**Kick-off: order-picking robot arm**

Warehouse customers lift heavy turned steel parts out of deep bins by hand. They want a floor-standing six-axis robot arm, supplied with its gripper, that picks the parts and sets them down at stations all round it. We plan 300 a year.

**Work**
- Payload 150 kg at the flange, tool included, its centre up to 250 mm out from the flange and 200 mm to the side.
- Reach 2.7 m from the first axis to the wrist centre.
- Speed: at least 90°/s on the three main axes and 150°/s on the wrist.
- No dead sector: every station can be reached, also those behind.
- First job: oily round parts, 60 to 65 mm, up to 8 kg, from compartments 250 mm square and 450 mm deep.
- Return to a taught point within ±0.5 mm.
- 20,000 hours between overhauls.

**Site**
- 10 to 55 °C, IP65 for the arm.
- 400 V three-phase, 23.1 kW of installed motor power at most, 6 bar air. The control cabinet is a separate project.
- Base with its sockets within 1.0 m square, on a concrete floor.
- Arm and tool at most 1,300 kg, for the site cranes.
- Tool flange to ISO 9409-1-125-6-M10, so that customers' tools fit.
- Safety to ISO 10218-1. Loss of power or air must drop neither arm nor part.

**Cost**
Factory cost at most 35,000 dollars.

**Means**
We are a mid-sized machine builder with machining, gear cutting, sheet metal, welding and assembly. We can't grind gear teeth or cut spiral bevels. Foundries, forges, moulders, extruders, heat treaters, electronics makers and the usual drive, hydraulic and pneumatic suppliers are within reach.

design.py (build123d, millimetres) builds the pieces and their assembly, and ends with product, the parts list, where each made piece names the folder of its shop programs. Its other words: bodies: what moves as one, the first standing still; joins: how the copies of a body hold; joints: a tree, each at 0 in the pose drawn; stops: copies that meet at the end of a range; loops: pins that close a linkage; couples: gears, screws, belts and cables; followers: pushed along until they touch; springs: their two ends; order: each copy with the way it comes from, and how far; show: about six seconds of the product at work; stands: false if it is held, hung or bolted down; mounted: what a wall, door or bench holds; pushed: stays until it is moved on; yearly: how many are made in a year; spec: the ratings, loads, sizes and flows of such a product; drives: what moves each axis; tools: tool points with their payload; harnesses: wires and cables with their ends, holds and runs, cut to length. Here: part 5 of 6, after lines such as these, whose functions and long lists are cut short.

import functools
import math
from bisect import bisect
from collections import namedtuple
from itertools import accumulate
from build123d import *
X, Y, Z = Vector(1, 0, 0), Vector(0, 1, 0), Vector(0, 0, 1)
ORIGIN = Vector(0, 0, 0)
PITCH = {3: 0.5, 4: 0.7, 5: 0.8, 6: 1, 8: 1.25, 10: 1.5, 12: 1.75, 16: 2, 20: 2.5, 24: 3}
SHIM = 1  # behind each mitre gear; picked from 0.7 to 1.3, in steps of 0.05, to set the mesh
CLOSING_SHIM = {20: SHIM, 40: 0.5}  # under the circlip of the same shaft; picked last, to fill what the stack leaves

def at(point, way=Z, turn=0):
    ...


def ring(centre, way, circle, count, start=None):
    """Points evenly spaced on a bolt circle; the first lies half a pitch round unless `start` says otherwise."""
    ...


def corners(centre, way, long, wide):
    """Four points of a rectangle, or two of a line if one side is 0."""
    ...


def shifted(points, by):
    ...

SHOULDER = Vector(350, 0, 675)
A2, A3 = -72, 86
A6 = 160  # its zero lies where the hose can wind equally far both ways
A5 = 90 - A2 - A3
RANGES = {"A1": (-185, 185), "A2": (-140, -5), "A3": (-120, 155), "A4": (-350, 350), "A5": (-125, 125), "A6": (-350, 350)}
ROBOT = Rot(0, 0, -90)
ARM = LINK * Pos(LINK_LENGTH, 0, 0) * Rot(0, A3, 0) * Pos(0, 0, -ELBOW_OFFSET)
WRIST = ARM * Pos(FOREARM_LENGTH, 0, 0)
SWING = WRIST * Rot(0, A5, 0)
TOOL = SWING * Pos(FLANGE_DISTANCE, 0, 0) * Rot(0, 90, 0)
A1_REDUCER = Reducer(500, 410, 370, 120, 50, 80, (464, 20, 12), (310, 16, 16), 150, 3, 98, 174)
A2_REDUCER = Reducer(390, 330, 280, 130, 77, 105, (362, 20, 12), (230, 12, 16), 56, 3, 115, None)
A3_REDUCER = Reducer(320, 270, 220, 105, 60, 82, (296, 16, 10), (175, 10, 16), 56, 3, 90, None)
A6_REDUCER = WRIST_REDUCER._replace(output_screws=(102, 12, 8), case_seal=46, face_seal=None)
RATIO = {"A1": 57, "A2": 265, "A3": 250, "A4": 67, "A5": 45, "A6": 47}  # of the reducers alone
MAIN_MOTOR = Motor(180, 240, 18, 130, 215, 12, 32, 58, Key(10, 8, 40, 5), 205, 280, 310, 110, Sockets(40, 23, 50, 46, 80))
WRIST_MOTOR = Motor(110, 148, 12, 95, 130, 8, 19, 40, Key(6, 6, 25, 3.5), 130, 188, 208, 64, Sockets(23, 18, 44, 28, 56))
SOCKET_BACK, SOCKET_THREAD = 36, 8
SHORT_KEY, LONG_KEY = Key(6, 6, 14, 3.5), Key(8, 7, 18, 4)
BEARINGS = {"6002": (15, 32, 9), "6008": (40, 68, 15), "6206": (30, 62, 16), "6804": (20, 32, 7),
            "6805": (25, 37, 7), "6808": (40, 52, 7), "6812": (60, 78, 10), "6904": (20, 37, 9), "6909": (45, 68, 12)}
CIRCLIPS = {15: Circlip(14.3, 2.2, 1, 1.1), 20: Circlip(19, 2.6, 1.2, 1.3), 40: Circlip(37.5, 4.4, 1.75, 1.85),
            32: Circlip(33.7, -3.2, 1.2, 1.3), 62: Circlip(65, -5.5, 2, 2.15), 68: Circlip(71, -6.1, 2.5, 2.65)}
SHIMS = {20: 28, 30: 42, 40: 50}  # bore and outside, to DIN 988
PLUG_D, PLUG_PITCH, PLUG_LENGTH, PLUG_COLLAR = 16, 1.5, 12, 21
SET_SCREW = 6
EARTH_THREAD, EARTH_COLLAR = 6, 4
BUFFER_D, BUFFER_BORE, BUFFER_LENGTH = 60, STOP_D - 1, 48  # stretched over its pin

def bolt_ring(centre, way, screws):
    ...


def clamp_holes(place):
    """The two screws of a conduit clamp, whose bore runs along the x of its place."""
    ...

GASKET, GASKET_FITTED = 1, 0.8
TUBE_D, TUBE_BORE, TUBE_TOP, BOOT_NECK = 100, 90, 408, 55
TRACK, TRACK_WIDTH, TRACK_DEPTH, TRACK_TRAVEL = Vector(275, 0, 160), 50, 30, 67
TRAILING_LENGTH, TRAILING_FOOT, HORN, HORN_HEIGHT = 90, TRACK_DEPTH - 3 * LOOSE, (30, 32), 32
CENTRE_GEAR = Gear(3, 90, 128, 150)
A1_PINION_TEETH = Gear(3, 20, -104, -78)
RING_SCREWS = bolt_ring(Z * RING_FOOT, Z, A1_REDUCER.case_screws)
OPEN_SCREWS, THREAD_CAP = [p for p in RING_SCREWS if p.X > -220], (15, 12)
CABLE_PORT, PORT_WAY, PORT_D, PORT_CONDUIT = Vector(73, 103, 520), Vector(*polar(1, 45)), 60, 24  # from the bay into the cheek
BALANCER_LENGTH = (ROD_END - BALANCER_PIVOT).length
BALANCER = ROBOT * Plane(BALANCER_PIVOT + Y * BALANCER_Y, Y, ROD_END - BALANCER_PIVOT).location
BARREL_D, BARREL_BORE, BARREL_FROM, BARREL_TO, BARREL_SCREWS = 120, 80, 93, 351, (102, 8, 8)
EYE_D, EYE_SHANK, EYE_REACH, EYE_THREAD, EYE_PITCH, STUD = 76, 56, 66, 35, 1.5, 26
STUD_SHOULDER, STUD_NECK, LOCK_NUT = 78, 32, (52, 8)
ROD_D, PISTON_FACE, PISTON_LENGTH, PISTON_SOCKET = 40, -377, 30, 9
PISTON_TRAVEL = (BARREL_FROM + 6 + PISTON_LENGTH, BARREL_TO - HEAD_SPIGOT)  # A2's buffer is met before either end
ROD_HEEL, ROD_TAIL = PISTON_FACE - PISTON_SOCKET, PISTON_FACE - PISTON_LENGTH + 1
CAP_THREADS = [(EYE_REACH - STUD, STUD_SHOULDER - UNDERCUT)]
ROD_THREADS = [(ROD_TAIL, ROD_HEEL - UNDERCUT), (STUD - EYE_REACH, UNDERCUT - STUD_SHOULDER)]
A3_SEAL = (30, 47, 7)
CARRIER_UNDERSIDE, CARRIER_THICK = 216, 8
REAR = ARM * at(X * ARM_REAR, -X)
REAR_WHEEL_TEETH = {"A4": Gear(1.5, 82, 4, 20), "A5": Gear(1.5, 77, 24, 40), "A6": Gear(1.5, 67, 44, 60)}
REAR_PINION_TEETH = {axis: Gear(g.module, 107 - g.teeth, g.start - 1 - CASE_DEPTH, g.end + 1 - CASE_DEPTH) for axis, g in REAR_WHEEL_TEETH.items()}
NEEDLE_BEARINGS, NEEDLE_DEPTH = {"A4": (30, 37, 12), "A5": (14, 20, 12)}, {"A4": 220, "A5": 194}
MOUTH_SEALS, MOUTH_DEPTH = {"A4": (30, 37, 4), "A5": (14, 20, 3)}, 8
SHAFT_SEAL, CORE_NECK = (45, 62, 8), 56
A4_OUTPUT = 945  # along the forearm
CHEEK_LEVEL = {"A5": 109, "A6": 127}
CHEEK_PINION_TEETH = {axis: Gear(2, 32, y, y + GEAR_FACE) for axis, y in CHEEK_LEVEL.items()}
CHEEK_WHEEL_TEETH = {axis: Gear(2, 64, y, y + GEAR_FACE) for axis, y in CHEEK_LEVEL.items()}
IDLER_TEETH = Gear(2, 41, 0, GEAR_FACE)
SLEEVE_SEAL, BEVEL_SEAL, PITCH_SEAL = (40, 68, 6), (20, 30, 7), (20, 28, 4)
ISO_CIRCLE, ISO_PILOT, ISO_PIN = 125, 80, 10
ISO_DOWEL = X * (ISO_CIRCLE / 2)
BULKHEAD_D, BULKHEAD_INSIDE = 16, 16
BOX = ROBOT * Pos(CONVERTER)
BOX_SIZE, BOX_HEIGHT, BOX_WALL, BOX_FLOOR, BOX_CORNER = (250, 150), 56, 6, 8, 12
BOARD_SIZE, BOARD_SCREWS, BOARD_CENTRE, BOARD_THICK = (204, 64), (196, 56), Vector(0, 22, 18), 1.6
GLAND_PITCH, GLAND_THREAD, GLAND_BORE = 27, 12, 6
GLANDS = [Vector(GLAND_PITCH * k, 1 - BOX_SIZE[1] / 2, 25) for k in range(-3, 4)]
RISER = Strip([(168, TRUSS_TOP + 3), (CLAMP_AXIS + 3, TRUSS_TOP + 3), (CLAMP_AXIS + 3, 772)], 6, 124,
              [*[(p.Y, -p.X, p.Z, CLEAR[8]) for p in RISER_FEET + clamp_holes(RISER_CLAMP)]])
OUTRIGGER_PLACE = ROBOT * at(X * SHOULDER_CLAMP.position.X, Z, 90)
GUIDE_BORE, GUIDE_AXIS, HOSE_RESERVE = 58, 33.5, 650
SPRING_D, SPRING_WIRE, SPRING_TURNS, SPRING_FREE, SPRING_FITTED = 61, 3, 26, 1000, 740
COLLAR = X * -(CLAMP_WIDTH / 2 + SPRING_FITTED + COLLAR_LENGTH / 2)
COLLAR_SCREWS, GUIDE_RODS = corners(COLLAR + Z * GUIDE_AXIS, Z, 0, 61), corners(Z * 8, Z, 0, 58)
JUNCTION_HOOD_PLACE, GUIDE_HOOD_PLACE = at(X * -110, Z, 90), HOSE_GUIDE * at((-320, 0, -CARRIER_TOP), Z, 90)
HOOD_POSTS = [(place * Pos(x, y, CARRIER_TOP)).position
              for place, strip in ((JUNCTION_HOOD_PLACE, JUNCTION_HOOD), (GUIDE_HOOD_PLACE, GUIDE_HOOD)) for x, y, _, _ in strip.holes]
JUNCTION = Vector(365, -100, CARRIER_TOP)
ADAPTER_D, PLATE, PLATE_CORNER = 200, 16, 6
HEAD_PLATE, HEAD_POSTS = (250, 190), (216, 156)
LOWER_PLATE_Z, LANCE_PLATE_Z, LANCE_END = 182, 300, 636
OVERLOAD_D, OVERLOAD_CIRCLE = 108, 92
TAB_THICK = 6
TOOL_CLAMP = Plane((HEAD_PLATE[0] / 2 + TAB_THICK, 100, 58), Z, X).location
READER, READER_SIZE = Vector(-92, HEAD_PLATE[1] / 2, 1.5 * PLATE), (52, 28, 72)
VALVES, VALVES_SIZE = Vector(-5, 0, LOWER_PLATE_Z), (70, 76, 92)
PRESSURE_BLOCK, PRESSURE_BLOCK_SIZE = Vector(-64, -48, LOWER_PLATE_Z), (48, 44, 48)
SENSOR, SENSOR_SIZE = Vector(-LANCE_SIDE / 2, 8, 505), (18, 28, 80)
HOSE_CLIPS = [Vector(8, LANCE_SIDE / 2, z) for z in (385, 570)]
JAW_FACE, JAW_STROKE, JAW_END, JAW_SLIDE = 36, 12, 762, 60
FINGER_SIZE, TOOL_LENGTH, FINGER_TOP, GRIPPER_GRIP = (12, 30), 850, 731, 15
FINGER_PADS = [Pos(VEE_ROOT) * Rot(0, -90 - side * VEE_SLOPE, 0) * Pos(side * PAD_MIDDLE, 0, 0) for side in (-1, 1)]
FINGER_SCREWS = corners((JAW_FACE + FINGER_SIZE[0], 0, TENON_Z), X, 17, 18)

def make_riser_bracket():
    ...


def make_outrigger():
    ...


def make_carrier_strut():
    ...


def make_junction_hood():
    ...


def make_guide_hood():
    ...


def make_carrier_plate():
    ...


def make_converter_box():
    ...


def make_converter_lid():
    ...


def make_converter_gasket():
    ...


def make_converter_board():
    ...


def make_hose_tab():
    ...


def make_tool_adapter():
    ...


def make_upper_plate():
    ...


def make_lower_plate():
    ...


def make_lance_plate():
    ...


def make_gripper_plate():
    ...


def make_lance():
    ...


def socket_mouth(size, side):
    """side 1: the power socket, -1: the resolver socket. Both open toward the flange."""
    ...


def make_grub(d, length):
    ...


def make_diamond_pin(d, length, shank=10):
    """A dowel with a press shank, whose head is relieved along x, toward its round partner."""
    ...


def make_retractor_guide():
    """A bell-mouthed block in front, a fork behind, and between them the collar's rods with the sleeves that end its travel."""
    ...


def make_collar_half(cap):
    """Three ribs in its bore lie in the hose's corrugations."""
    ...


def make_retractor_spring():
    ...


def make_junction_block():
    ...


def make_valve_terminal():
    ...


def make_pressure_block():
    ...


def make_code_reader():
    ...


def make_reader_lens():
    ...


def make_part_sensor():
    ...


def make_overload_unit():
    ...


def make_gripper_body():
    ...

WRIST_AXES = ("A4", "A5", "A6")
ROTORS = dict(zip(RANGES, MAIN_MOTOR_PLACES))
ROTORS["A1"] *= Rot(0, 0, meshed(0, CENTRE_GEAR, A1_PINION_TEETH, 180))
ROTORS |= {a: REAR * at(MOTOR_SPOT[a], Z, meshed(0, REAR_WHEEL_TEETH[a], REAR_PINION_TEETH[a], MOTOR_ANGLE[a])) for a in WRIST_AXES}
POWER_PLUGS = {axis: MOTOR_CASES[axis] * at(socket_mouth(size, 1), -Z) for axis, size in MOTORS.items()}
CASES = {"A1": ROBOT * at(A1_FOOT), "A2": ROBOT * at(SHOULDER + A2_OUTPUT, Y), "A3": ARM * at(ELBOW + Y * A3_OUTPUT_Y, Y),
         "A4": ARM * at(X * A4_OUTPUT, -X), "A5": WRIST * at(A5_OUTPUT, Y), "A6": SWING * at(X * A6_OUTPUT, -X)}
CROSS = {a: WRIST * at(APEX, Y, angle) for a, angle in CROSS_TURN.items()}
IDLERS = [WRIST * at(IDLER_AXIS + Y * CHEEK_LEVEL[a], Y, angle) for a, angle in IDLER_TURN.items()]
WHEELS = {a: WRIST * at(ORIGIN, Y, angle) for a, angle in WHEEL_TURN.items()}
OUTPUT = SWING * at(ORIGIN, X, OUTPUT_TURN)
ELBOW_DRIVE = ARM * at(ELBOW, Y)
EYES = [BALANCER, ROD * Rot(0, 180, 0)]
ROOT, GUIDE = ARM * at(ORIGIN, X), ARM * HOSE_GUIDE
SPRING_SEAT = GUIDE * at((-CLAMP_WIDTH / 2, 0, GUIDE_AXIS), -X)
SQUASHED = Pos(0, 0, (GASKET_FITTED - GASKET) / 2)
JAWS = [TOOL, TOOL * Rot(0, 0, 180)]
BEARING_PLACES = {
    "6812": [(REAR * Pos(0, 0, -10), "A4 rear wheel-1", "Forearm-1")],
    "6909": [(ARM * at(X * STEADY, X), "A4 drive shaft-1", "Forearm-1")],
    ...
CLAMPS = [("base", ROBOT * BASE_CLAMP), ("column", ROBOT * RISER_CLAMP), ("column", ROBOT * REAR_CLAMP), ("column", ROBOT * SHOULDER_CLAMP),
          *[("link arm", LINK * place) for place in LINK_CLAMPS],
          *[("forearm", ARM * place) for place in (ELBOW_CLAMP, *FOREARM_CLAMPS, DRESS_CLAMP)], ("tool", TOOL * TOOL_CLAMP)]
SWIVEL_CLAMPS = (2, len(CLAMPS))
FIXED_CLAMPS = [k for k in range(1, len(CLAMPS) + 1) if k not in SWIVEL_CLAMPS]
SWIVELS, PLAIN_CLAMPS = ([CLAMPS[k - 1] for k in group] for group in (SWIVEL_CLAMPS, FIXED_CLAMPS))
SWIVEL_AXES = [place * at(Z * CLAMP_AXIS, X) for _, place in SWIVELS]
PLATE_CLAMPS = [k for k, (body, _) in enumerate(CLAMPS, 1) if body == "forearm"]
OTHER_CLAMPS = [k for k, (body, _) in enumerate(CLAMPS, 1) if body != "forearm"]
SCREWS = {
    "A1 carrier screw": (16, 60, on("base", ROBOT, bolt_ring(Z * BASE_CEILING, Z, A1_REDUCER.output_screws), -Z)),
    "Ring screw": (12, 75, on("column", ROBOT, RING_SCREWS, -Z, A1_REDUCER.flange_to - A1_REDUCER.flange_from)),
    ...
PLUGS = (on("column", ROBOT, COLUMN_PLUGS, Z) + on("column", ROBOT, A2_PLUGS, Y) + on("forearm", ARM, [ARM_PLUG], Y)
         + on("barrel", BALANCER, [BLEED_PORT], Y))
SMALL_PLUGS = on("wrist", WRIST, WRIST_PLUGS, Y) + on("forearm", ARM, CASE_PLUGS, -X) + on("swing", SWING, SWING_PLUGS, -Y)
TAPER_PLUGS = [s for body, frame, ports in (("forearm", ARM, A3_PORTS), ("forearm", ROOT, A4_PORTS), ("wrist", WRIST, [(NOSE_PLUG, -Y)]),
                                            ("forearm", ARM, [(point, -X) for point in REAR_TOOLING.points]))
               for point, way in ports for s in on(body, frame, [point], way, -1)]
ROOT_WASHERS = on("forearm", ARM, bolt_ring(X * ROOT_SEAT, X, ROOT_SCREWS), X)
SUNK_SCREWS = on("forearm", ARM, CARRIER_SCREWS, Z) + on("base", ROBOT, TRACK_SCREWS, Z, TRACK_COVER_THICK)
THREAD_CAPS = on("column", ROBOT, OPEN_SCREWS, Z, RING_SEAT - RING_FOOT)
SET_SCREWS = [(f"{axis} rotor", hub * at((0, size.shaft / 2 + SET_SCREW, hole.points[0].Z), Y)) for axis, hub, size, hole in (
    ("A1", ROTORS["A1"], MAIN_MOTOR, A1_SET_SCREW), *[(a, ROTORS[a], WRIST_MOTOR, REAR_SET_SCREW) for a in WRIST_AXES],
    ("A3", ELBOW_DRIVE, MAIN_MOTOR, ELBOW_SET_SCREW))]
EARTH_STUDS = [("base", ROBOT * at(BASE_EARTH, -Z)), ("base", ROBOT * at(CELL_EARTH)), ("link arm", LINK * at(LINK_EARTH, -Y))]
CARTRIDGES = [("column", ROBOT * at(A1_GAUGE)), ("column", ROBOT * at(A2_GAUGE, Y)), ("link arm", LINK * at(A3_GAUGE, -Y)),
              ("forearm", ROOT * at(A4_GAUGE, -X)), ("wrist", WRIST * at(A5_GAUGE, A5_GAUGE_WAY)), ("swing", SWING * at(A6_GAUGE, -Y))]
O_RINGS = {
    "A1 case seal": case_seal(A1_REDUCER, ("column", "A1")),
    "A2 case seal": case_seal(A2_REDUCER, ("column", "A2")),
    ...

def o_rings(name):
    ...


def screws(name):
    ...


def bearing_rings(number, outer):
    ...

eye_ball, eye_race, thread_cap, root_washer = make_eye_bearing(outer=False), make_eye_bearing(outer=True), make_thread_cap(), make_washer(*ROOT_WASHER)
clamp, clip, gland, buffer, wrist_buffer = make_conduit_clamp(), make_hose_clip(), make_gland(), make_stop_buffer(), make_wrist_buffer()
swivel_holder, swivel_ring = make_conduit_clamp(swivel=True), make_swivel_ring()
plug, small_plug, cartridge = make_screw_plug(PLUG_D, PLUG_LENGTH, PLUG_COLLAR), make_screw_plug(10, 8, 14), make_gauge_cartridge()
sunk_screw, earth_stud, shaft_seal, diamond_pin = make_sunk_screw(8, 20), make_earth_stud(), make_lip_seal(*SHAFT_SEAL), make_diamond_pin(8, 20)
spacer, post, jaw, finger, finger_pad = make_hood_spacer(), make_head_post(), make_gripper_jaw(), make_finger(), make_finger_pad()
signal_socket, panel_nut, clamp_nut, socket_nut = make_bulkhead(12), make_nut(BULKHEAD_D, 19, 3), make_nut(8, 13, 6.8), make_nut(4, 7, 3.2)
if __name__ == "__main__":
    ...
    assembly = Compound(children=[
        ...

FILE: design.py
        *bearing_rings("6808", outer=False),  # Bearing 6808 inner
        *bearing_rings("6808", outer=True),  # Bearing 6808 outer
        *bearing_rings("6805", outer=False),  # Bearing 6805 inner
        *bearing_rings("6805", outer=True),  # Bearing 6805 outer
        *bearing_rings("6008", outer=False),  # Bearing 6008 inner
        *bearing_rings("6008", outer=True),  # Bearing 6008 outer
        *bearing_rings("6904", outer=False),  # Bearing 6904 inner
        *bearing_rings("6904", outer=True),  # Bearing 6904 outer
        *bearing_rings("6804", outer=False),  # Bearing 6804 inner
        *bearing_rings("6804", outer=True),  # Bearing 6804 outer
        *bearing_rings("6002", outer=False),  # Bearing 6002 inner
        *bearing_rings("6002", outer=True),  # Bearing 6002 outer
        *bearing_rings("6206", outer=False),  # Bearing 6206 inner
        *bearing_rings("6206", outer=True),  # Bearing 6206 outer
        *[place * plug for _, place in PLUGS],  # Screw plug
        *[place * small_plug for _, place in SMALL_PLUGS],  # Oil plug
        *[place * make_grub(10, 8) for _, place in TAPER_PLUGS],  # Taper plug
        *[place * make_grub(SET_SCREW, SET_SCREW) for _, place in SET_SCREWS],  # Set screw
        *[place * root_washer for _, place in ROOT_WASHERS],  # Root washer
        *[place * sunk_screw for _, place in SUNK_SCREWS],  # Carrier screw
        *[place * earth_stud for _, place in EARTH_STUDS],  # Earth stud
        *[place * cartridge for _, place in CARTRIDGES],  # Gauge cartridge
        *o_rings("A1 case seal"),  # A1 case seal
        *o_rings("A2 case seal"),  # A2 case seal
        *o_rings("A3 case seal"),  # A3 case seal
        *o_rings("Wrist case seal"),  # Wrist case seal
        *o_rings("A6 case seal"),  # A6 case seal
        *o_rings("A1 face seal"),  # A1 face seal
        *o_rings("Wrist face seal"),  # Wrist face seal
        *o_rings("Main flange seal"),  # Main flange seal
        *o_rings("Wrist flange seal"),  # Wrist flange seal
        *o_rings("Root seal"),  # Root seal
        *o_rings("Plate seal"),  # Plate seal
        *o_rings("Tube foot seal"),  # Tube foot seal
        *o_rings("Head seal"),  # Head seal
        *o_rings("Piston bore seal"),  # Piston bore seal
        BOX * make_converter_box(),  # Converter box-1
        BOX * Pos(BOARD_CENTRE) * make_converter_board(),  # Converter board-1
        BOX * Pos(0, 0, BOX_HEIGHT) * SQUASHED * make_converter_gasket(),  # Converter gasket-1
        BOX * Pos(0, 0, BOX_HEIGHT + GASKET_FITTED) * make_converter_lid(),  # Converter lid-1
        *[BOX * at(point, -Y) * gland for point in GLANDS],  # Gland
        ROBOT * Rot(0, 0, 90) * make_riser_bracket(),  # Riser bracket-1
        OUTRIGGER_PLACE * make_outrigger(),  # Outrigger-1
        *[place * clamp for _, place in PLAIN_CLAMPS],  # Conduit clamp
        *[place * swivel_holder for _, place in SWIVELS],  # Swivel holder
        *[place * swivel_ring for place in SWIVEL_AXES],  # Swivel ring
        *[CLAMPS[k][1] * at(p - Z * RISER.thick, -Z) * clamp_nut for k in (1, 3, -1) for p in clamp_holes(Location())],  # Clamp nut
        ARM * make_carrier_strut(),  # Carrier strut-1
        ARM * Pos(0, 0, CARRIER_UNDERSIDE) * make_carrier_plate(),  # Carrier plate-1
        ARM * Pos(JUNCTION) * make_junction_block(),  # Junction block-1
        GUIDE * make_retractor_guide(),  # Retractor guide-1
        SPRING_SEAT * make_retractor_spring(),  # Retractor spring-1
        GUIDE * make_collar_half(cap=False),  # Retractor collar-1
        GUIDE * make_collar_half(cap=True),  # Collar cap-1
        *[ARM * Pos(point) * spacer for point in HOOD_POSTS],  # Hood spacer
        ARM * JUNCTION_HOOD_PLACE * make_junction_hood(),  # Junction hood-1
        ARM * GUIDE_HOOD_PLACE * make_guide_hood(),  # Guide hood-1
        TOOL * make_tool_adapter(),  # Tool adapter-1
        TOOL * Pos(ISO_DOWEL - Z * 10) * make_diamond_pin(ISO_PIN, 35),  # Tool dowel-1
        TOOL * make_upper_plate(),  # Upper plate-1

        TOOL * TOOL_CLAMP * Pos(0, 0, -TAB_THICK) * make_hose_tab(),  # Hose tab-1
        *[TOOL * Pos(point) * post for point in corners(Z * 2 * PLATE, Z, *HEAD_POSTS)],  # Head post
        TOOL * make_lower_plate(),  # Lower plate-1
        TOOL * at(VALVES, -Z) * make_valve_terminal(),  # Valve terminal-1
        TOOL * at(PRESSURE_BLOCK, -Z) * make_pressure_block(),  # Pressure block-1
        TOOL * at(READER, Y) * make_code_reader(),  # Code reader-1
        TOOL * at(READER, Y) * Pos(0, -32, READER_SIZE[1] - 6) * make_reader_lens(),  # Reader lens-1
        TOOL * make_overload_unit(),  # Overload unit-1
        TOOL * make_lance_plate(),  # Lance plate-1
        TOOL * make_lance(),  # Lance-1
        TOOL * at(SENSOR, -X) * make_part_sensor(),  # Part sensor-1
        *[TOOL * at(point, Y) * clip for point in HOSE_CLIPS],  # Hose clip
        TOOL * make_gripper_plate(),  # Gripper plate-1
        TOOL * make_gripper_body(),  # Gripper body-1
        *[place * jaw for place in JAWS],  # Gripper jaw
        *[place * finger for place in JAWS],  # Finger
        *[place * flank_place * finger_pad for place in JAWS for flank_place in FINGER_PADS],  # Finger pad
        *screws("A1 carrier screw"),  # A1 carrier screw
        *screws("Ring screw"),  # Ring screw
        *screws("A2 case screw"),  # A2 case screw
        *screws("A2 carrier screw"),  # A2 carrier screw
        *screws("A3 case screw"),  # A3 case screw
        *screws("A3 carrier screw"),  # A3 carrier screw
        *screws("A4 case screw"),  # A4 case screw
        *screws("A4 carrier screw"),  # A4 carrier screw
        *screws("A5 case screw"),  # A5 case screw
        *screws("A5 carrier screw"),  # A5 carrier screw
        *screws("A6 case screw"),  # A6 case screw
        *screws("Flange screw"),  # Flange screw
        *screws("Root screw"),  # Root screw
        *screws("Main motor screw"),  # Main motor screw
        *screws("Wrist motor screw"),  # Wrist motor screw
        *screws("Gear case screw"),  # Gear case screw
        *screws("Wrist cover screw"),  # Wrist cover screw
        *screws("Link cover screw"),  # Link cover screw
        *screws("Pin screw"),  # Pin screw
        *screws("Cap screw"),  # Cap screw
        *screws("Head screw"),  # Head screw
        *screws("Clamp screw"),  # Clamp screw
        *screws("Plate screw"),  # Plate screw
        *screws("Collar screw"),  # Collar screw
        *screws("Bracket screw"),  # Bracket screw
        *screws("Strut screw"),  # Strut screw
        *screws("Hood screw"),  # Hood screw
        *screws("Panel screw"),  # Panel screw
        *screws("Socket screw"),  # Socket screw
        *screws("Tray screw"),  # Tray screw
        *screws("Box screw"),  # Box screw
        *screws("Board screw"),  # Board screw
        *screws("Lid screw"),  # Lid screw
        *screws("Block screw"),  # Block screw
        *screws("Inlet screw"),  # Inlet screw
        *screws("Tool screw"),  # Tool screw
        *screws("Post screw"),  # Post screw
        *screws("Overload screw"),  # Overload screw
        *screws("Lance screw"),  # Lance screw
        *screws("Gripper screw"),  # Gripper screw
        *screws("Sensor screw"),  # Sensor screw
        *screws("Reader screw"),  # Reader screw
        *screws("Clip screw"),  # Clip screw
        *screws("Finger screw"),  # Finger screw
    ])


# ---------------------------------------------------------------- pieces

WHITE, BLACK = "#f1f0ea paint", "black paint"
IRON, CAST_ALUMINIUM, ALUMINIUM = "ductile iron", "aluminium A356", "aluminium 6061-T6"
ALLOY_STEEL, C45, MILD_STEEL = "alloy steel 42CrMo4", "steel C45", "mild steel S235"
SHAFT_STEEL, S355, GEAR_STEEL = "hardened shaft steel", "structural steel S355", "case-hardening steel 16MnCr5"
RUBBER, FOAM = "rubber NBR", "foam"


def made(material, finish, *names):
    return {name: {"folder": name.lower().replace(" ", "_"), "material": material, "finish": finish} for name in names}


def bought(name, finish, material, grams, **more):
    return {"bought": name, "finish": finish, "material": material, "grams": grams, **more}


def female(points, way, d, depth, pitch=None):
    return [{"male": False, "d": d, "pitch": pitch or PITCH[d], "from": list(p), "to": list(p - way * depth)} for p in points]


def stud(d, pitch, length):
    return [{"male": True, "d": d, "pitch": pitch, "from": [0, 0, 0], "to": [0, 0, -length]}]


def reducer_pieces(prefix, name, kilograms, output_screws=None):
    parts = {f"{prefix} reducer {part}": bought(name, "blackened steel", "steel", round(1000 * kg))
             for part, kg in zip(("case", "carrier", "input"), kilograms)}
    if output_screws:
        parts[f"{prefix} reducer carrier"]["threads"] = female(bolt_ring(ORIGIN, Z, output_screws), -Z, output_screws[2], 2 * output_screws[2])
    return parts


def motor_pieces(prefix, name, kilograms):
    return {f"{prefix} motor {part}": bought(name, finish, "steel", round(1000 * kg))
            for part, finish, kg in zip(("stator", "brake", "resolver", "rotor"), (BLACK, BLACK, "dark grey paint", "steel"), kilograms)}


GRIPPER = "pneumatic parallel gripper with grip-holding spring, cylinder bore 50, 6 bar, 12 mm a jaw, 600 N"
VALVE_TERMINAL = ("fieldbus valve terminal 24 V 6 W, two 5/2 valves, two M8 inputs, one M12 IO-Link master port, "
                  "inlet block with non-return valve and pressure sensor")
# Screws take thread lock, but for those that are opened for service, and those in plastics, which it would crack.
# So does the piston's thread; it also seals the threads that open into oil.
LOCK = {"Lid screw": "", "Panel screw": "", **dict.fromkeys(("Sensor screw", "Reader screw", "Collar screw"), " nylon patch")}
RETRACTOR = ("Retractor guide", "Retractor spring", "Retractor collar", "Collar cap")
READER_NAME = "code reader 24 V 3 W with IO-Link and trigger input, M12 socket"
PIECES = {
    **made(IRON, BLACK, "Base"),
    **made(IRON, WHITE, "Column", "Link arm", "Wrist body", "Swing housing"),
    **made(CAST_ALUMINIUM, WHITE, "Forearm", "Gear case", "Wrist cover"),
    **made(CAST_ALUMINIUM, BLACK, "Converter box"),
    **made(ALUMINIUM, WHITE, "Wrist root"),
    **made(GEAR_STEEL, "steel", "A1 pinion", "Input sleeve", "Input bevel", "Cross sleeve", "Cross shaft", "Pitch shaft", "Output bevel", "Idler",
           "Balancer pin", *[f"{a} cheek {p}" for a in CHEEK_LEVEL for p in ("pinion", "wheel")]),
    **made(ALLOY_STEEL, "steel", "Elbow shaft", "Idler pin", *[f"{a} {p}" for a in WRIST_AXES for p in ("motor pinion", "rear wheel")]),
    **made(SHAFT_STEEL, "steel", *[f"{a} drive shaft" for a in WRIST_AXES]),
    **made(C45, "steel", "Bearing spacer", "Bevel spacer", "Idler spacer"),
    **made(IRON, "steel", "Piston"),
    **made(ALLOY_STEEL, "blackened steel", "Tool flange", "Barrel cap", "Stop pin", "Trailing stop", "Notch post"),
    **made(ALLOY_STEEL, "chrome", "Piston rod"),
    **made(C45, "blackened steel", "Cable tube", "Barrel", "Cylinder head", "Balancer eye", "Pivot spacer"),
    **made(MILD_STEEL, WHITE, "Shoulder cover", "Elbow cover", "Carrier plate", "Carrier strut", "Junction hood", "Guide hood"),
    **made(MILD_STEEL, BLACK, "Connector panel", "Harness tray", "Converter lid", "Riser bracket"),
    **made(S355, BLACK, "Outrigger", "Hose tab", "Track cover"),
    **made(RUBBER, "black rubber", "Panel gasket", "Converter gasket", "Wrist gasket", "Finger pad"),
    **made(FOAM, "black rubber", "Tray gasket"),
    **made("FR4", "green", "Converter board"),
    **made(ALUMINIUM, "black anodised aluminium", "Tool adapter", "Upper plate"),
    **made(ALUMINIUM, "aluminium", "Hood spacer", "Head post", "Lower plate", "Lance plate", "Gripper plate", "Seal plate"),
    **made("aluminium 6063-T6", "aluminium", "Lance"),
    **made(ALLOY_STEEL, "nickel", "Finger"),
    **reducer_pieces("A1", "hollow cycloidal reducer 500 with main bearings and centre gear, ratio 57, 4900 N m", (44, 58, 8), A1_REDUCER.output_screws),
    **reducer_pieces("A2", "cycloidal reducer 390 with main bearings and input gear, ratio 265, 7000 N m", (28, 46, 1.4), A2_REDUCER.output_screws),
    **reducer_pieces("A3", "cycloidal reducer 320 with main bearings and input gear, ratio 250, 4400 N m", (17, 25, 0.8), A3_REDUCER.output_screws),
    **reducer_pieces("Wrist", "hollow cycloidal reducer 184 with main bearings, ratio 67, 1000 N m", (3.1, 4.2, 0.5)),
    **reducer_pieces("A5", "hollow cycloidal reducer 184 with main bearings, ratio 45, 1000 N m", (3.1, 4.2, 0.5)),
    **reducer_pieces("A6", "cycloidal reducer 184 with main bearings, ratio 47, 600 N m", (3.1, 4.4, 1.1), A6_REDUCER.output_screws),
    **motor_pieces("Main", "AC servomotor 180 flange, 400 V 5.5 kW, 28 N m at 22 A, peak 72 N m, to 5000 rpm, with resolver and 24 V brake 45 N m",
                   (14, 5, 0.6, 6.4)),
    **motor_pieces("Wrist", "AC servomotor 110 flange, 400 V 2.2 kW, 6 N m at 6.7 A, peak 15 N m, to 7000 rpm, with resolver and 24 V brake 13 N m",
                   (4.6, 1.9, 0.3, 1.7)),
    **{name: {"bought": f"ISO4762 M{d}x{length}" + LOCK.get(name, " thread lock")} for name, (d, length, _) in SCREWS.items()},
    **{f"Bearing 6002 {side}": {"bought": "BEARING 6002"} for side in ("inner", "outer")},
    # Where both rings turn, their two fits take 0.01 of the C3 clearance, which is 0.013 at least.
    **{f"Bearing {n} {side}": bought("ball bearing {} C3, {}, {} x {} x {}".format(n, "2RS, greased" if n == "6909" else "open", *BEARINGS[n]),
                                     "steel", "bearing steel", grams)
       for n, masses in (("6008", (60, 130)), ("6206", (60, 140)), ("6804", (6, 12)), ("6805", (8, 14)), ("6808", (12, 21)),
                         ("6812", (40, 65)), ("6904", (12, 25)), ("6909", (48, 82)))
       for side, grams in zip(("inner", "outer"), masses)},
    **{f"Eye bearing {side}": bought("spherical plain bearing GE 40 UK-2RS, 40 x 62 x 28, hard chrome on PTFE fabric, sealed", "steel", "bearing steel", grams)
       for side, grams in (("inner", 160), ("outer", 150))},
    **{f"{axis} needle bearing": bought("drawn cup needle bearing HK{0}{2}, {0} x {1} x {2}".format(*size), "steel", "bearing steel", grams)
       for (axis, size), grams in zip(NEEDLE_BEARINGS.items(), (23, 10))},
    **{f"Circlip {d}": bought(f"{'bore circlip DIN 472' if c.groove > d else 'shaft circlip DIN 471'} {d}", "blackened steel",
                              "spring steel", grams, flexible=True) for (d, c), grams in zip(CIRCLIPS.items(), (0.7, 1.3, 6, 2.2, 11, 19))},
    **{f"Shim {bore}": bought(f"shim ring DIN 988 {bore} x {d} x {SHIM}", "steel", "steel", grams) for (bore, d), grams in zip(SHIMS.items(), (2.3, 5.3, 5.5))},
    "Closing shim": bought(f"shim ring DIN 988 40 x {SHIMS[40]} x {CLOSING_SHIM[40]}", "steel", "steel", 2.8),
    **{name: bought(f"parallel key DIN 6885 A {k.width} x {k.height} x {k.length}", "steel", C45, grams)
       for name, k, grams in (("Short key", SHORT_KEY, 3.6), ("Long key", LONG_KEY, 7.2))},
    "Case dowel": {"bought": "ISO2338 8x20"},
    "Case diamond pin": bought("diamond locating pin 8 x 20, hardened", "steel", "steel", 7),
    "Tool dowel": bought("diamond locating pin 10 x 35, hardened", "steel", "steel", 16),
    "Clamp nut": {"bought": "ISO4032 M8"},
    "Thread cap": bought("push-on protective cap for a 12 mm stud end, soft white TPE", "#f1f0ea plastic", "TPE", 1),
    "Root washer": {"bought": "ISO7089 M8 300 HV"},
    "Lock nut": bought("slotted lock nut DIN 981 KM7, M35x1.5", "blackened steel", "steel", 53,
                       threads=female([Z * LOCK_NUT[1]], Z, EYE_THREAD, LOCK_NUT[1], EYE_PITCH)),
    "Socket nut": {"bought": "ISO4032 M4"},
    "Panel nut": bought("panel nut M16x1.5", "nickel", "brass", 3, threads=female([Z * 3], Z, BULKHEAD_D, 3, 1.5)),
    "Tube seal": bought("rotary shaft seal 100 x 120 x 12, type A, nbr", "black rubber", "rubber", 70),
    **{name: bought("rotary shaft seal {} x {} x {}, type A, fkm".format(*size), "black rubber", "rubber", grams) for name, size, grams in (
        ("Elbow seal", A3_SEAL, 16), ("Shaft seal", SHAFT_SEAL, 24), ("Sleeve seal", SLEEVE_SEAL, 24),
        ("Bevel seal", BEVEL_SEAL, 5), ("Pitch seal", PITCH_SEAL, 2), ("A4 mouth seal", MOUTH_SEALS["A4"], 3), ("A5 mouth seal", MOUTH_SEALS["A5"], 1))},
    "Rod seal": bought("hydraulic rod seal 40 x 50 x 7, polyurethane", "blue rubber", "rubber", 6),
    "Piston seal": bought("hydraulic piston seal 80 x 70 x 6, polyurethane", "blue rubber", "rubber", 8),
    "Rod wiper": bought("rod wiper seal 40 x 50 x 7, polyurethane in a steel case", "blue rubber", "rubber", 12),
    "Guide ring": bought("split piston guide ring 80 x 77 x 6, PTFE with bronze", "bronze", "PTFE", 6, flexible=True),
    **{name: bought(f"O-ring {circle - cord:.0f} x {cord:g}, NBR", "black rubber", "rubber", round(0.003 * circle * cord ** 2, 1))
       for name, (circle, cord, _) in O_RINGS.items()},
    "End cap": bought("sealing end cap 72 x 9, nbr on steel", "black rubber", "rubber", 35),
    "Core plug": bought("sealing plug for a 40 mm hole", "black rubber", "rubber", 15),
    "Rod bush": bought("wrapped bush 40 x 44 x 30, PTFE-lined", "bronze", "steel", 60),
    "Drain elbow": bought("push-in swivel elbow M16x1.5 for 12 mm tube", "nickel", "brass", 70, threads=stud(PLUG_D, PLUG_PITCH, PLUG_LENGTH)),
    "Drain fitting": bought("push-in fitting M16x1.5 taper for 12 mm tube", "nickel", "brass", 55, threads=stud(PLUG_D, PLUG_PITCH, PLUG_LENGTH)),
    "Drain plug": bought("taper screw plug DIN906 M16x1.5", "blackened steel", MILD_STEEL, 13, threads=stud(PLUG_D, PLUG_PITCH, 10)),
    "Screw plug": bought("screw plug DIN908 M16x1.5 with captive seal", "zinc steel", MILD_STEEL, 22, threads=stud(PLUG_D, PLUG_PITCH, PLUG_LENGTH)),
    "Oil plug": bought("magnetic screw plug DIN908 M10x1 with captive seal", "zinc steel", MILD_STEEL, 7, threads=stud(10, 1, 8)),
    "Taper plug": bought("taper screw plug DIN906 M10x1", "zinc steel", MILD_STEEL, 4, threads=stud(10, 1, 8)),
    "Set screw": bought("set screw ISO 4029 M6 x 6, thread lock", "blackened steel", "steel", 1, threads=stud(SET_SCREW, 1, SET_SCREW)),
    "Carrier screw": {"bought": "ISO10642 M8x20 thread lock"},
    "Earth stud": bought("earth stud M6 with toothed collar and nut", "nickel", "brass", 10, threads=stud(EARTH_THREAD, 1, 8)),
    "Filling valve": bought("hydraulic test coupling M16x1.5 with non-return valve and cap, 630 bar", "zinc steel", "steel", 80,
                            threads=stud(PLUG_D, PLUG_PITCH, 12)),
    "Bursting plug": bought("bursting disc plug M16x1.5 with captive seal, 200 bar", "zinc steel", "steel", 60, threads=stud(PLUG_D, PLUG_PITCH, PLUG_LENGTH)),
    "Breather": bought("sintered breather M10x1", "bronze", "brass", 9, threads=stud(10, 1, 8)),
    "Gauge cartridge": bought("mastering gauge cartridge M8 with cap", WHITE, "steel", 55, threads=stud(8, 1.25, 10)),
    "Stop buffer": bought(f"buffer sleeve {BUFFER_D} x {BUFFER_BORE} x {BUFFER_LENGTH}, polyurethane 92 Shore A", "black rubber", "rubber", 92),
    "Track buffer": bought("round buffer 50 x 25, polyurethane 92 Shore A", "black rubber", "rubber", 60),
    "Wrist buffer": bought("buffer with stud 30 x 8, M6 x 8, polyurethane 92 Shore A", "black rubber", "rubber", 12, threads=stud(6, 1, 8)),
    "Accumulator": bought("diaphragm accumulator 0.75 l, nitrogen, 210 bar", BLACK, "steel", 3200, threads=stud(PLUG_D, PLUG_PITCH, 12)),
    "Pressure gauge": bought("back entry pressure gauge 63, 250 bar", "steel", "steel", 200, threads=stud(PLUG_D, PLUG_PITCH, 12)),
    "Conduit clamp": bought("hinged conduit clamp 48 with cable insert", "black plastic", "PA6", 130),
    **{f"Swivel {part}": bought("hinged swivel conduit holder 48 with turning ring and cable insert", "black plastic", "PA6", grams)
       for part, grams in (("holder", 130), ("ring", 16))},
    **{name: bought(f"hose retractor for conduit 40: guide, split collar and spring {SPRING_FREE} free, {HOSE_RESERVE} travel", *kind)
       for name, kind in zip(RETRACTOR, (("black plastic", "PA6", 820), ("zinc steel", "spring steel", 280),
                                         ("black plastic", "PA6", 35), ("black plastic", "PA6", 20)))},
    "Hose clip": bought("P-clip 12 mm, nylon, M4", "grey plastic", "PA6", 2),
    "Branch clip": bought("P-clip 22 mm, nylon, M4", "black plastic", "PA6", 3),
    "Gland": bought("EMC cable gland M12x1.5", "nickel", "brass", 14, threads=stud(GLAND_THREAD, 1.5, 8)),
    "Motor socket": bought("modular heavy-duty panel connector size 24B, crimp contacts: three modules of 4 for 40 A 690 V (to 10 mm2), two of 6 for "
                           "16 A 500 V (to 4 mm2), one of 12 for 10 A 250 V (to 2.5 mm2), two earth terminals", "grey paint", "aluminium", 380),
    "Signal socket": bought("circular connector M12, 4 pins, panel, 30 V, 2 A", "nickel", "brass", 22, threads=stud(BULKHEAD_D, 1.5, 12)),
    "Air bulkhead": bought("push-in bulkhead fitting for 8 mm tube", "nickel", "brass", 28, threads=stud(BULKHEAD_D, 1.5, 12)),
    "Panel vent": bought("membrane vent M16x1.5, IP68", "black plastic", "PA6", 4, threads=stud(BULKHEAD_D, 1.5, 10)),
    "Port grommet": bought(f"slit sealing grommet for a {PORT_D} mm hole and a {PORT_CONDUIT} mm conduit, EPDM", "black rubber", "rubber", 95),
    "Tube boot": bought(f"pipe end seal for a {TUBE_BORE} mm bore and one conduit, EPDM", "black rubber", "rubber", 75),
    "Junction block": bought("junction block, M12 feed-through and 8 mm air coupling", "black plastic", "PA6", 180),
    "Valve terminal": bought(VALVE_TERMINAL, "dark grey paint", "aluminium", 750),
    "Pressure block": bought(VALVE_TERMINAL, "brass", "brass", 620),
    "Code reader": bought(READER_NAME, "white plastic", "ABS", 130),
    "Reader lens": bought(READER_NAME, "black plastic", "ABS", 10),
    "Part sensor": bought("laser distance sensor 24 V 1 W, M8 socket", "black plastic", "ABS", 60),
    "Overload unit": bought("spring-loaded collision and overload unit 108 with switch", BLACK, "aluminium", 2300,
                            threads=female(ring(Z * (LOWER_PLATE_Z + PLATE), Z, OVERLOAD_CIRCLE, 4), -Z, 8, 20)
                            + female(ring(Z * LANCE_PLATE_Z, Z, OVERLOAD_CIRCLE, 4, 0), Z, 8, 20)),
    "Gripper body": bought(GRIPPER, "#7d766c paint", "aluminium", 950),
    "Gripper jaw": bought(GRIPPER, "steel", "steel", 220, threads=female(shifted(FINGER_SCREWS, -X * FINGER_SIZE[0]), X, 6, 16)),
}
for prefix, size, pitch, rating, grams in (("Main", MAIN_MOTOR, 1.5, 70, 260), ("Wrist", WRIST_MOTOR, 1, 28, 100)):
    PIECES[f"{prefix} motor plug"] = bought(f"power plug M{size.sockets.d}, 6 poles, 630 V {rating} A, with conduit fitting, IP67", "nickel", "zinc", grams,
                                            threads=female([ORIGIN], Z, size.sockets.d, SOCKET_THREAD, pitch))
    PIECES[f"{prefix} motor brake"]["threads"] = [thread | {"male": True} for thread in female([socket_mouth(size, 1)], -Z, size.sockets.d, SOCKET_THREAD, pitch)]
PIECES["Retractor spring"]["flexible"] = True  # twelve diameters long, it bends with the hose that it rides on
PIECES["Retractor collar"]["threads"] = female(COLLAR_SCREWS, Z, 4, 12)
PIECES["Balancer eye"]["threads"] = female([Z * EYE_REACH], Z, EYE_THREAD, STUD + 3, EYE_PITCH)
PIECES["Piston"]["threads"] = female([Z * ROD_HEEL], Z, EYE_THREAD, PISTON_LENGTH - PISTON_SOCKET, EYE_PITCH)
for piece, spans in (("Barrel cap", CAP_THREADS), ("Piston rod", ROD_THREADS)):
    PIECES[piece]["threads"] = [{"male": True, "d": EYE_THREAD, "pitch": EYE_PITCH, "from": [0, 0, a], "to": [0, 0, b]} for a, b in spans]
for piece, finish in (("Ring screw", "zinc steel"), ("Gear case screw", "zinc steel"), ("Root screw", WHITE), ("Root washer", WHITE),
                      ("Wrist cover screw", WHITE)):
    PIECES[piece]["finish"] = finish

# ---------------------------------------------------------------- bodies, joins and joints


def copies(name, first, last=None):
    return [f"{name}-{k}" for k in range(first, (last or first) + 1)]


def ones(*names):
    return [f"{name}-1" for name in names]


def motor(prefix, k, parts=("stator", "brake", "resolver")):
    return [f"{prefix} motor {part}-{k}" for part in parts]


def spot(frame, *point):
    return [round(v, 4) for v in (frame * Pos(*point)).position]


def toward(frame, way):
    return [round(v, 6) for v in (frame * Pos(way)).position - frame.position]


BODIES = {
    "base": ones("Base"),
    "trailing stop": ones("Trailing stop"),
    "column": [*ones("Column", "A1 reducer case", "A2 reducer case", "Tube seal", "Balancer pin", "Converter box", "Converter board",
                     "Converter gasket", "Converter lid", "Riser bracket", "Outrigger", "Eye bearing inner", "Pivot spacer", "Port grommet", "Branch clip"),
               *motor("Main", 1), *motor("Main", 2), "Stop buffer-1", *copies("Stop pin", 1, 2), *copies("Gland", 1, len(GLANDS)), *copies("Clamp nut", 1, 4)],
    "link arm": [*ones("Link arm", "A2 reducer carrier", "A3 reducer carrier", "Shoulder cover", "Elbow cover", "Core plug"),
                 "Balancer pin-2", "Eye bearing inner-2"],
    "forearm": [*ones("Forearm", "A3 reducer case", "Elbow seal", "Gear case", "Wrist root", "Wrist reducer case", "Carrier strut", "Carrier plate",
                      "Junction block", "Junction hood", "Guide hood"), *motor("Main", 3), *[c for k in (1, 2, 3) for c in motor("Wrist", k)],
                "Stop buffer-2", "Stop pin-3", *ones("Case dowel", "Case diamond pin", *RETRACTOR[:2]), *copies("Hood spacer", 1, 8),
                *copies("Shaft seal", 1, 2), "Circlip 68-3", "Seal plate-1", "Case diamond pin-2"],
    "collar": ones(*RETRACTOR[2:]),
    **{f"{body} swivel": [f"Swivel ring-{k}"] for k, (body, _) in enumerate(SWIVELS, 1)},
    "wrist": [*ones("Wrist body", "Wrist gasket", "Wrist cover", "Wrist reducer carrier", "Idler pin", "Idler spacer", "Circlip 15", "A5 reducer case",
                    "Sleeve seal"), *copies("Circlip 68", 1, 2), *copies("Wrist buffer", 1, 2)],
    "swing": ones("Swing housing", "End cap", "A6 reducer case", "A5 reducer carrier", "Pitch seal", "Circlip 62"),
    "tool": [*ones("Tool flange", "A6 reducer carrier", "Tool adapter", "Tool dowel", "Upper plate", "Lower plate", "Valve terminal", "Pressure block",
                   "Code reader", "Reader lens", "Overload unit", "Lance plate", "Lance", "Part sensor", "Gripper plate", "Gripper body", "Hose tab"),
             *copies("Head post", 1, 4), *copies("Clamp nut", 5, 6), *copies("Hose clip", 1, len(HOSE_CLIPS))],
    "rear jaw": [*ones("Gripper jaw", "Finger"), *copies("Finger pad", 1, 2)],
    "front jaw": ["Gripper jaw-2", "Finger-2", *copies("Finger pad", 3, 4)],
    "barrel": [*ones("Barrel", "Barrel cap", "Cylinder head", "Rod seal", "Rod bush", "Rod wiper", "Pressure gauge", "Filling valve", "Breather",
                     "Bursting plug", "Balancer eye", "Eye bearing outer", "Lock nut"), *copies("Accumulator", 1, 2), "Circlip 62-2"],
    "rod": [*ones("Piston rod", "Piston", "Piston seal", "Guide ring"), "Balancer eye-2", "Eye bearing outer-2", "Lock nut-2", "Circlip 62-3"],
    "A1 input": ones("A1 reducer input"),
    "A1 rotor": ones("Main motor rotor", "A1 pinion"),
    "A2 rotor": ["Main motor rotor-2", "A2 reducer input-1"],
    "A3 rotor": ["Main motor rotor-3", *ones("Elbow shaft", "A3 reducer input")],
    **{f"{axis} rotor": [f"Wrist motor rotor-{k + 1}", f"{axis} motor pinion-1"] for k, axis in enumerate(WRIST_AXES)},
    "A4 shaft": [*ones("A4 rear wheel", "A4 drive shaft", "Wrist reducer input"), *copies("A4 needle bearing", 1, 2), *copies("A4 mouth seal", 1, 2)],
    "A5 shaft": [*ones("Input sleeve", "A5 drive shaft", "A5 rear wheel", "Circlip 40", "Shim 40", "Closing shim", "Bevel seal"),
                 *copies("A5 needle bearing", 1, 2), *copies("A5 mouth seal", 1, 2)],
    "A5 cross": [*ones("Cross sleeve", "Bearing spacer", "A5 cheek pinion", "Long key"), "Circlip 40-2", "Shim 40-2", "Closing shim-2"],
    "A5 idler": ["Idler-1", "Circlip 32-1"],
    "A5 input": ones("A5 cheek wheel", "A5 reducer input"),
    "A6 shaft": ones("Input bevel", "Bevel spacer", "A6 drive shaft", "A6 rear wheel", "Shim 20"),
    "A6 cross": [*ones("Cross shaft", "A6 cheek pinion", "Circlip 20", "Short key"), "Shim 20-2", "Shim 20-4"],
    "A6 idler": ["Idler-2", "Circlip 32-2"],
    "A6 pitch": ["Pitch shaft-1", "A6 cheek wheel-1", "Short key-2", "Circlip 20-2", "Shim 20-3", "Shim 20-5"],
    "A6 input": ones("Output bevel", "A6 reducer input", "Shim 30"),
}
PLACED = {name: places for name, (_, _, places) in (SCREWS | O_RINGS).items()}
PLACED |= {"Conduit clamp": PLAIN_CLAMPS, "Screw plug": PLUGS, "Oil plug": SMALL_PLUGS, "Taper plug": TAPER_PLUGS, "Gauge cartridge": CARTRIDGES,
           "Set screw": SET_SCREWS, "Carrier screw": SUNK_SCREWS, "Earth stud": EARTH_STUDS, "Thread cap": THREAD_CAPS,
           "Root washer": ROOT_WASHERS, "Swivel holder": SWIVELS, "Wrist motor plug": [("forearm", POWER_PLUGS[axis]) for axis in WRIST_AXES],
           "Main motor plug": [*zip(("column", "column", "forearm"), POWER_PLUGS.values())]}
for piece, places in PLACED.items():
    for k, (body, _) in enumerate(places):
        BODIES[body].append(f"{piece}-{k + 1}")

PRESSED = [("Tube boot-1", "Cable tube-1"), ("Port grommet-1", "Column-1"),
           ("Cable tube-1", "Base-1"), ("Notch post-1", "Base-1"), ("Tube seal-1", "Column-1"), ("Elbow seal-1", "Forearm-1"), ("Core plug-1", "Link arm-1"),
           ("End cap-1", "Swing housing-1"), ("Idler pin-1", "Wrist body-1"), ("Tool dowel-1", "Tool flange-1"),
           *[(name, "Forearm-1") for name in ("Case dowel-1", "Shaft seal-1", *copies("Case diamond pin", 1, 2))], ("Shaft seal-2", "Seal plate-1"),
           ("Sleeve seal-1", "Wrist body-1"), ("Bevel seal-1", "Input sleeve-1"), ("Pitch seal-1", "Swing housing-1"),
           *zip(copies("Stop pin", 1, 3), ones("Column", "Column", "Forearm")), *zip(copies("Stop buffer", 1, 2), copies("Stop pin", 2, 3)),
           *[(name, "Cylinder head-1") for name in ones("Rod bush", "Rod wiper")], *[(f"Eye bearing outer-{k}", f"Balancer eye-{k}") for k in (1, 2)],
           ("A1 pinion-1", "Main motor rotor-1"), *[(f"{axis} motor pinion-1", f"Wrist motor rotor-{k + 1}") for k, axis in enumerate(WRIST_AXES)],
           *[(f"{axis} rear wheel-1", f"{axis} drive shaft-1") for axis in WRIST_AXES],
           *[(f"{axis} {name}-{k}", f"{axis} drive shaft-1") for axis in NEEDLE_BEARINGS for name in ("needle bearing", "mouth seal") for k in (1, 2)],
           ("A5 cheek pinion-1", "Cross sleeve-1"), ("A6 cheek pinion-1", "Cross shaft-1"), ("A6 cheek wheel-1", "Pitch shaft-1"),
           *[(f"Thread cap-{k}", f"Ring screw-{RING_SCREWS.index(point) + 1}") for k, point in enumerate(OPEN_SCREWS, 1)]]
# Outer rings are pushed in against a shoulder; so are the inner rings that stand still, or in which a shaft slides as it warms.
SLIP_RINGS = ("Bearing 6909 inner-1", "Bearing 6804 inner-3", "Bearing 6804 inner-5", *copies("Bearing 6002 inner", 1, 2))
for number, places in BEARING_PLACES.items():
    for k, (_, *seats) in enumerate(places):
        for side, seat in zip(("inner", "outer"), seats):
            piece = f"Bearing {number} {side}-{k + 1}"
            next(members for members in BODIES.values() if seat in members).append(piece)
            if side == "inner" and piece not in SLIP_RINGS:
                PRESSED.append((piece, seat))
BONDED = [*[(name, "Base-1") for name in copies("Track buffer", 1, 2)],
          *[(name, f"Finger-{k}") for k in (1, 2) for name in copies("Finger pad", 2 * k - 1, 2 * k)]]
SNAPPED = [("Guide ring-1", "Piston-1"), *zip(copies("Circlip 68", 1, 3), ones("Wrist body", "Wrist body", "Forearm")),
           *zip(copies("Circlip 62", 1, 3), ["Swing housing-1", *copies("Balancer eye", 1, 2)])]


def hinge(name, base, moves, frame, way=Z, **more):
    return {"name": name, "type": "hinge", "on": base, "moves": moves, "at": spot(frame, ORIGIN), "axis": toward(frame, way), **more}


def slide(name, base, frame, point, way, travel):
    return {"name": name, "type": "slide", "on": base, "moves": name, "at": spot(frame, point), "axis": toward(frame, way), "range": travel}


def main_axis(name, base, moves, frame, drawn=0):
    return hinge(name, base, moves, frame, range=[end - drawn for end in RANGES[name]])


JOINTS = [
    main_axis("A1", "base", "column", CASES["A1"]),
    main_axis("A2", "column", "link arm", ROBOT * at(SHOULDER, Y), A2),
    main_axis("A3", "link arm", "forearm", ELBOW_DRIVE, A3),
    # The wrist reaches the ends of its ranges with the hose drawn out.
    *[main_axis(*axis) | {"after": {"collar": HOSE_RESERVE}} for axis in (
        ("A4", "forearm", "wrist", ARM * at(X * A4_OUTPUT, X)), ("A5", "wrist", "swing", WRIST * at(ORIGIN, Y), A5), ("A6", "swing", "tool", TOOL, A6))],
    *[slide(body, "tool", frame, (JAW_FACE, 0, JAW_END), -X, [0, JAW_STROKE]) for body, frame in zip(("rear jaw", "front jaw"), JAWS)],
    slide("trailing stop", "base", ROBOT, TRACK + Z * (TRAILING_FOOT / 2), Y, [-TRACK_TRAVEL, TRACK_TRAVEL]),
    slide("collar", "forearm", GUIDE, COLLAR + Z * GUIDE_AXIS, X, [0, HOSE_RESERVE]),
    *[hinge(f"{body} swivel", body, f"{body} swivel", frame) for (body, _), frame in zip(SWIVELS, SWIVEL_AXES)],
    hinge("balancer swing", "column", "barrel", BALANCER, X),
    {"name": "balancer stroke", "type": "slide", "on": "barrel", "moves": "rod", "at": spot(BALANCER, 0, 0, BARREL_TO),
     "axis": toward(BALANCER, Z), "range": [round(z - BALANCER_LENGTH - PISTON_FACE, 1) for z in PISTON_TRAVEL]},
    *[hinge(name, base, name, frame) for name, base, frame in (
        ("A1 input", "column", CASES["A1"]), ("A1 rotor", "column", ROTORS["A1"]), ("A2 rotor", "column", ROTORS["A2"]),
        *[(f"{axis} rotor", "forearm", ROTORS[axis]) for axis in ("A3", *WRIST_AXES)],
        *[(f"{axis} shaft", "forearm", REAR) for axis in WRIST_AXES],
        ("A5 cross", "wrist", CROSS["A5"]), ("A5 idler", "wrist", IDLERS[0]), ("A5 input", "wrist", WHEELS["A5"]),
        ("A6 cross", "wrist", CROSS["A6"]), ("A6 idler", "wrist", IDLERS[1]), ("A6 pitch", "wrist", WHEELS["A6"]), ("A6 input", "swing", OUTPUT))],
]


def reduced(follows, axis, sign, prefix):
    return {"follows": follows, "drive": axis, "ratio": sign * RATIO[axis], "unit": True,
            "between": ones(f"{prefix} reducer input", f"{prefix} reducer carrier")}


def geared(follows, drive, follower, driver, ratio=1):
    return {"follows": follows, "drive": drive, "ratio": -ratio, "between": [follower, driver]}

COUPLES = [
    reduced("A1 input", "A1", 1, "A1"),
    geared("A1 rotor", "A1 input", "A1 pinion-1", "A1 reducer input-1", CENTRE_GEAR.teeth / A1_PINION_TEETH.teeth),
    reduced("A2 rotor", "A2", 1, "A2"), reduced("A3 rotor", "A3", -1, "A3"),
    reduced("A4 shaft", "A4", 1, "Wrist"), reduced("A5 input", "A5", -1, "A5"), reduced("A6 input", "A6", -1, "A6"),
    geared("A6 pitch", "A6 input", "Pitch shaft-1", "Output bevel-1"),
    *[couple for axis, wheel, idler_copy in (("A5", "A5 input", "Idler-1"), ("A6", "A6 pitch", "Idler-2")) for couple in (
        geared(f"{axis} idler", wheel, idler_copy, f"{axis} cheek wheel-1", CHEEK_WHEEL_TEETH[axis].teeth / IDLER_TEETH.teeth),
        geared(f"{axis} cross", f"{axis} idler", f"{axis} cheek pinion-1", idler_copy, IDLER_TEETH.teeth / CHEEK_PINION_TEETH[axis].teeth))],
    geared("A5 shaft", "A5 cross", "Input sleeve-1", "Cross sleeve-1"),
    geared("A6 shaft", "A6 cross", "Input bevel-1", "Cross shaft-1"),
    *[geared(f"{a} rotor", f"{a} shaft", f"{a} motor pinion-1", f"{a} rear wheel-1", REAR_WHEEL_TEETH[a].teeth / REAR_PINION_TEETH[a].teeth)
      for a in WRIST_AXES],
]
# A2 holds the outstretched arm and its payload, 8.6 kN m, together with the counterbalance, which gives 6.8 kN m there.
DRIVES = [{"joint": axis, "by": motor(prefix, k, ("stator", "rotor")), "rated": rated, "peak": peak, "speed": speed, "brake": True}
          for axis, prefix, k, rated, peak, speed in (
              ("A1", "Main", 1, 4900, 12000, 105), ("A2", "Main", 2, 6300, 16000, 107), ("A3", "Main", 3, 4400, 11000, 114),
              ("A4", "Wrist", 1, 1000, 2000, 179), ("A5", "Wrist", 2, 1000, 2000, 172), ("A6", "Wrist", 3, 600, 1200, 219))]
# The bevel pairs ride on the wrist, so the controller turns the A5 motor with A4, and the A6 motor with both A4 and A5.
DRIVES[4]["with"], DRIVES[5]["with"] = "A4", "A5"
DRIVES += [{"joint": body, "by": ["Gripper body-1", f"Gripper jaw-{k + 1}"], "rated": 550, "peak": 600, "speed": 100}
           for k, body in enumerate(("rear jaw", "front jaw"))]

# ---------------------------------------------------------------- order of assembly


def put(names, frame=None, way=Z, travel=60):
    step = {"put": [names] if isinstance(names, str) else names}
    return step | {"from": toward(frame, way), "travel": travel} if frame else step


def fit(name, first=1, last=None, travel=None):
    """Screws, plugs or clamps, along their own axis."""
    last = last or len(PLACED[name])
    return put(copies(name, first, last), PLACED[name][first - 1][1], Z, travel or (SCREWS[name][1] + 5 if name in SCREWS else 20))


def slip_in(name, frame, lift, washer=None):
    """Screws or caps of a ring under an overhang: each gets its washer, comes in from the side, and then along its axis."""
    order = []
    for k, (_, place) in enumerate(PLACED[name], 1):
        point, copy = (frame.inverse() * place).position, f"{name}-{k}"
        if washer:
            order.append({"group": f"{name} set {k}", "steps": [put(copy), put(f"{washer}-{k}", frame, -Z)]})
        order.append({"put": [f"@{name} set {k}" if washer else copy],
                      "path": [toward(frame, Z * lift), toward(frame, Vector(point.X, point.Y, 0).normalized() * 500)]})
    return order


def built_aside(name, inner_steps, frame, way, travel):
    return [{"group": name, "steps": inner_steps}, put(f"@{name}", frame, way, travel)]


def bearing(number, k, way=Z, travel=120):
    return put([f"Bearing {number} {side}-{k}" for side in ("inner", "outer")], BEARING_PLACES[number][k - 1][0], way, travel)


def reducer(axis, frame, way, travel):
    """A reducer gets its O-rings, and goes into its seat."""
    prefix, k = {"A4": ("Wrist", 1), "A5": ("Wrist", 2)}.get(axis, (axis, 1))
    rings = [put(f"{prefix} {name} seal-{k}", CASES[axis], side) for name, side in (("case", -Z if prefix == "Wrist" else Z), ("face", -Z))
             if f"{prefix} {name} seal" in O_RINGS]
    unit = ones(*[f"{prefix if k == 1 else axis} reducer {part}" for part in ("case", "carrier", "input")])
    return built_aside(f"{axis} reducer", [put(unit), *rings], frame, way, travel)


def whole_motor(prefix, k):
    return motor(prefix, k, ("stator", "brake", "resolver", "rotor"))


def drive_shaft(axis, *bearings):
    """A shaft gets its needle bearings, seals, rear wheel and the ball bearings on that wheel's hub on the bench, and goes in from the rear.
    A wheel that takes the next one's outer ring is warmed to 60 C for it, so that no press force passes the balls."""
    inside = [put(f"{axis} {name}-{k}", REAR, way, NEEDLE_DEPTH[axis] + 10) for name in ("needle bearing", "mouth seal")
              for k, way in ((1, -Z), (2, Z)) if axis in NEEDLE_BEARINGS]
    return built_aside(f"{axis} shaft", [put(f"{axis} drive shaft-1"), *inside, put(f"{axis} rear wheel-1", REAR), *bearings], REAR, Z, 1260)


def eye_fitted(k, way):
    """An eye gets its bearing, is screwed on until it lines up with its pin, and is locked there."""
    eye = [put(f"Balancer eye-{k}"), put([f"Eye bearing {side}-{k}" for side in ("inner", "outer")], EYES[k - 1], -X),
           put(f"Circlip 62-{k + 1}", EYES[k - 1], -X)]
    return [put(f"Lock nut-{k}", BALANCER, way), *built_aside(f"eye {k}", eye, BALANCER, way, 60)]


def clamp_copies(k):
    if k in SWIVEL_CLAMPS:
        return [f"Swivel {part}-{SWIVEL_CLAMPS.index(k) + 1}" for part in ("holder", "ring")]
    return [f"Conduit clamp-{FIXED_CLAMPS.index(k) + 1}"]


def clamped(k):
    name, group = ("Plate screw", PLATE_CLAMPS) if k in PLATE_CLAMPS else ("Clamp screw", OTHER_CLAMPS)
    return [put(clamp_copies(k), CLAMPS[k - 1][1], Z, 20), fit(name, 2 * group.index(k) + 1, 2 * group.index(k) + 2)]


COLUMN_ORDER = [
    put("Column-1"), put("Stop pin-1", ROBOT, -Z, 70), put("Stop pin-2", ROBOT, -Y, 70), *reducer("A1", ROBOT, -Z, 160),
    fit("Ring screw"), *slip_in("Thread cap", ROBOT, THREAD_CAP[1]),
]
SWING_ORDER = [
    put("Swing housing-1"), put("Pitch seal-1", SWING, Y),
    *built_aside("pitch shaft", [put("Pitch shaft-1"), put("Shim 20-3", SWING, Y, 130), bearing("6804", 4)], SWING, -Y, 240),
    *built_aside("output shaft", [put("Output bevel-1"), put("Shim 30-1", OUTPUT, Z, 130), bearing("6206", 1, travel=130)], SWING, X, 190),
    put("Circlip 62-1", SWING, X, 150), put("End cap-1", SWING, -Y), *reducer("A6", SWING, X, 70), fit("A6 case screw"),
    put("Tool flange-1", TOOL), fit("Flange screw"), put("Tool dowel-1", TOOL), fit("Gauge cartridge", 6, 6), fit("Oil plug", 5, 6),
]
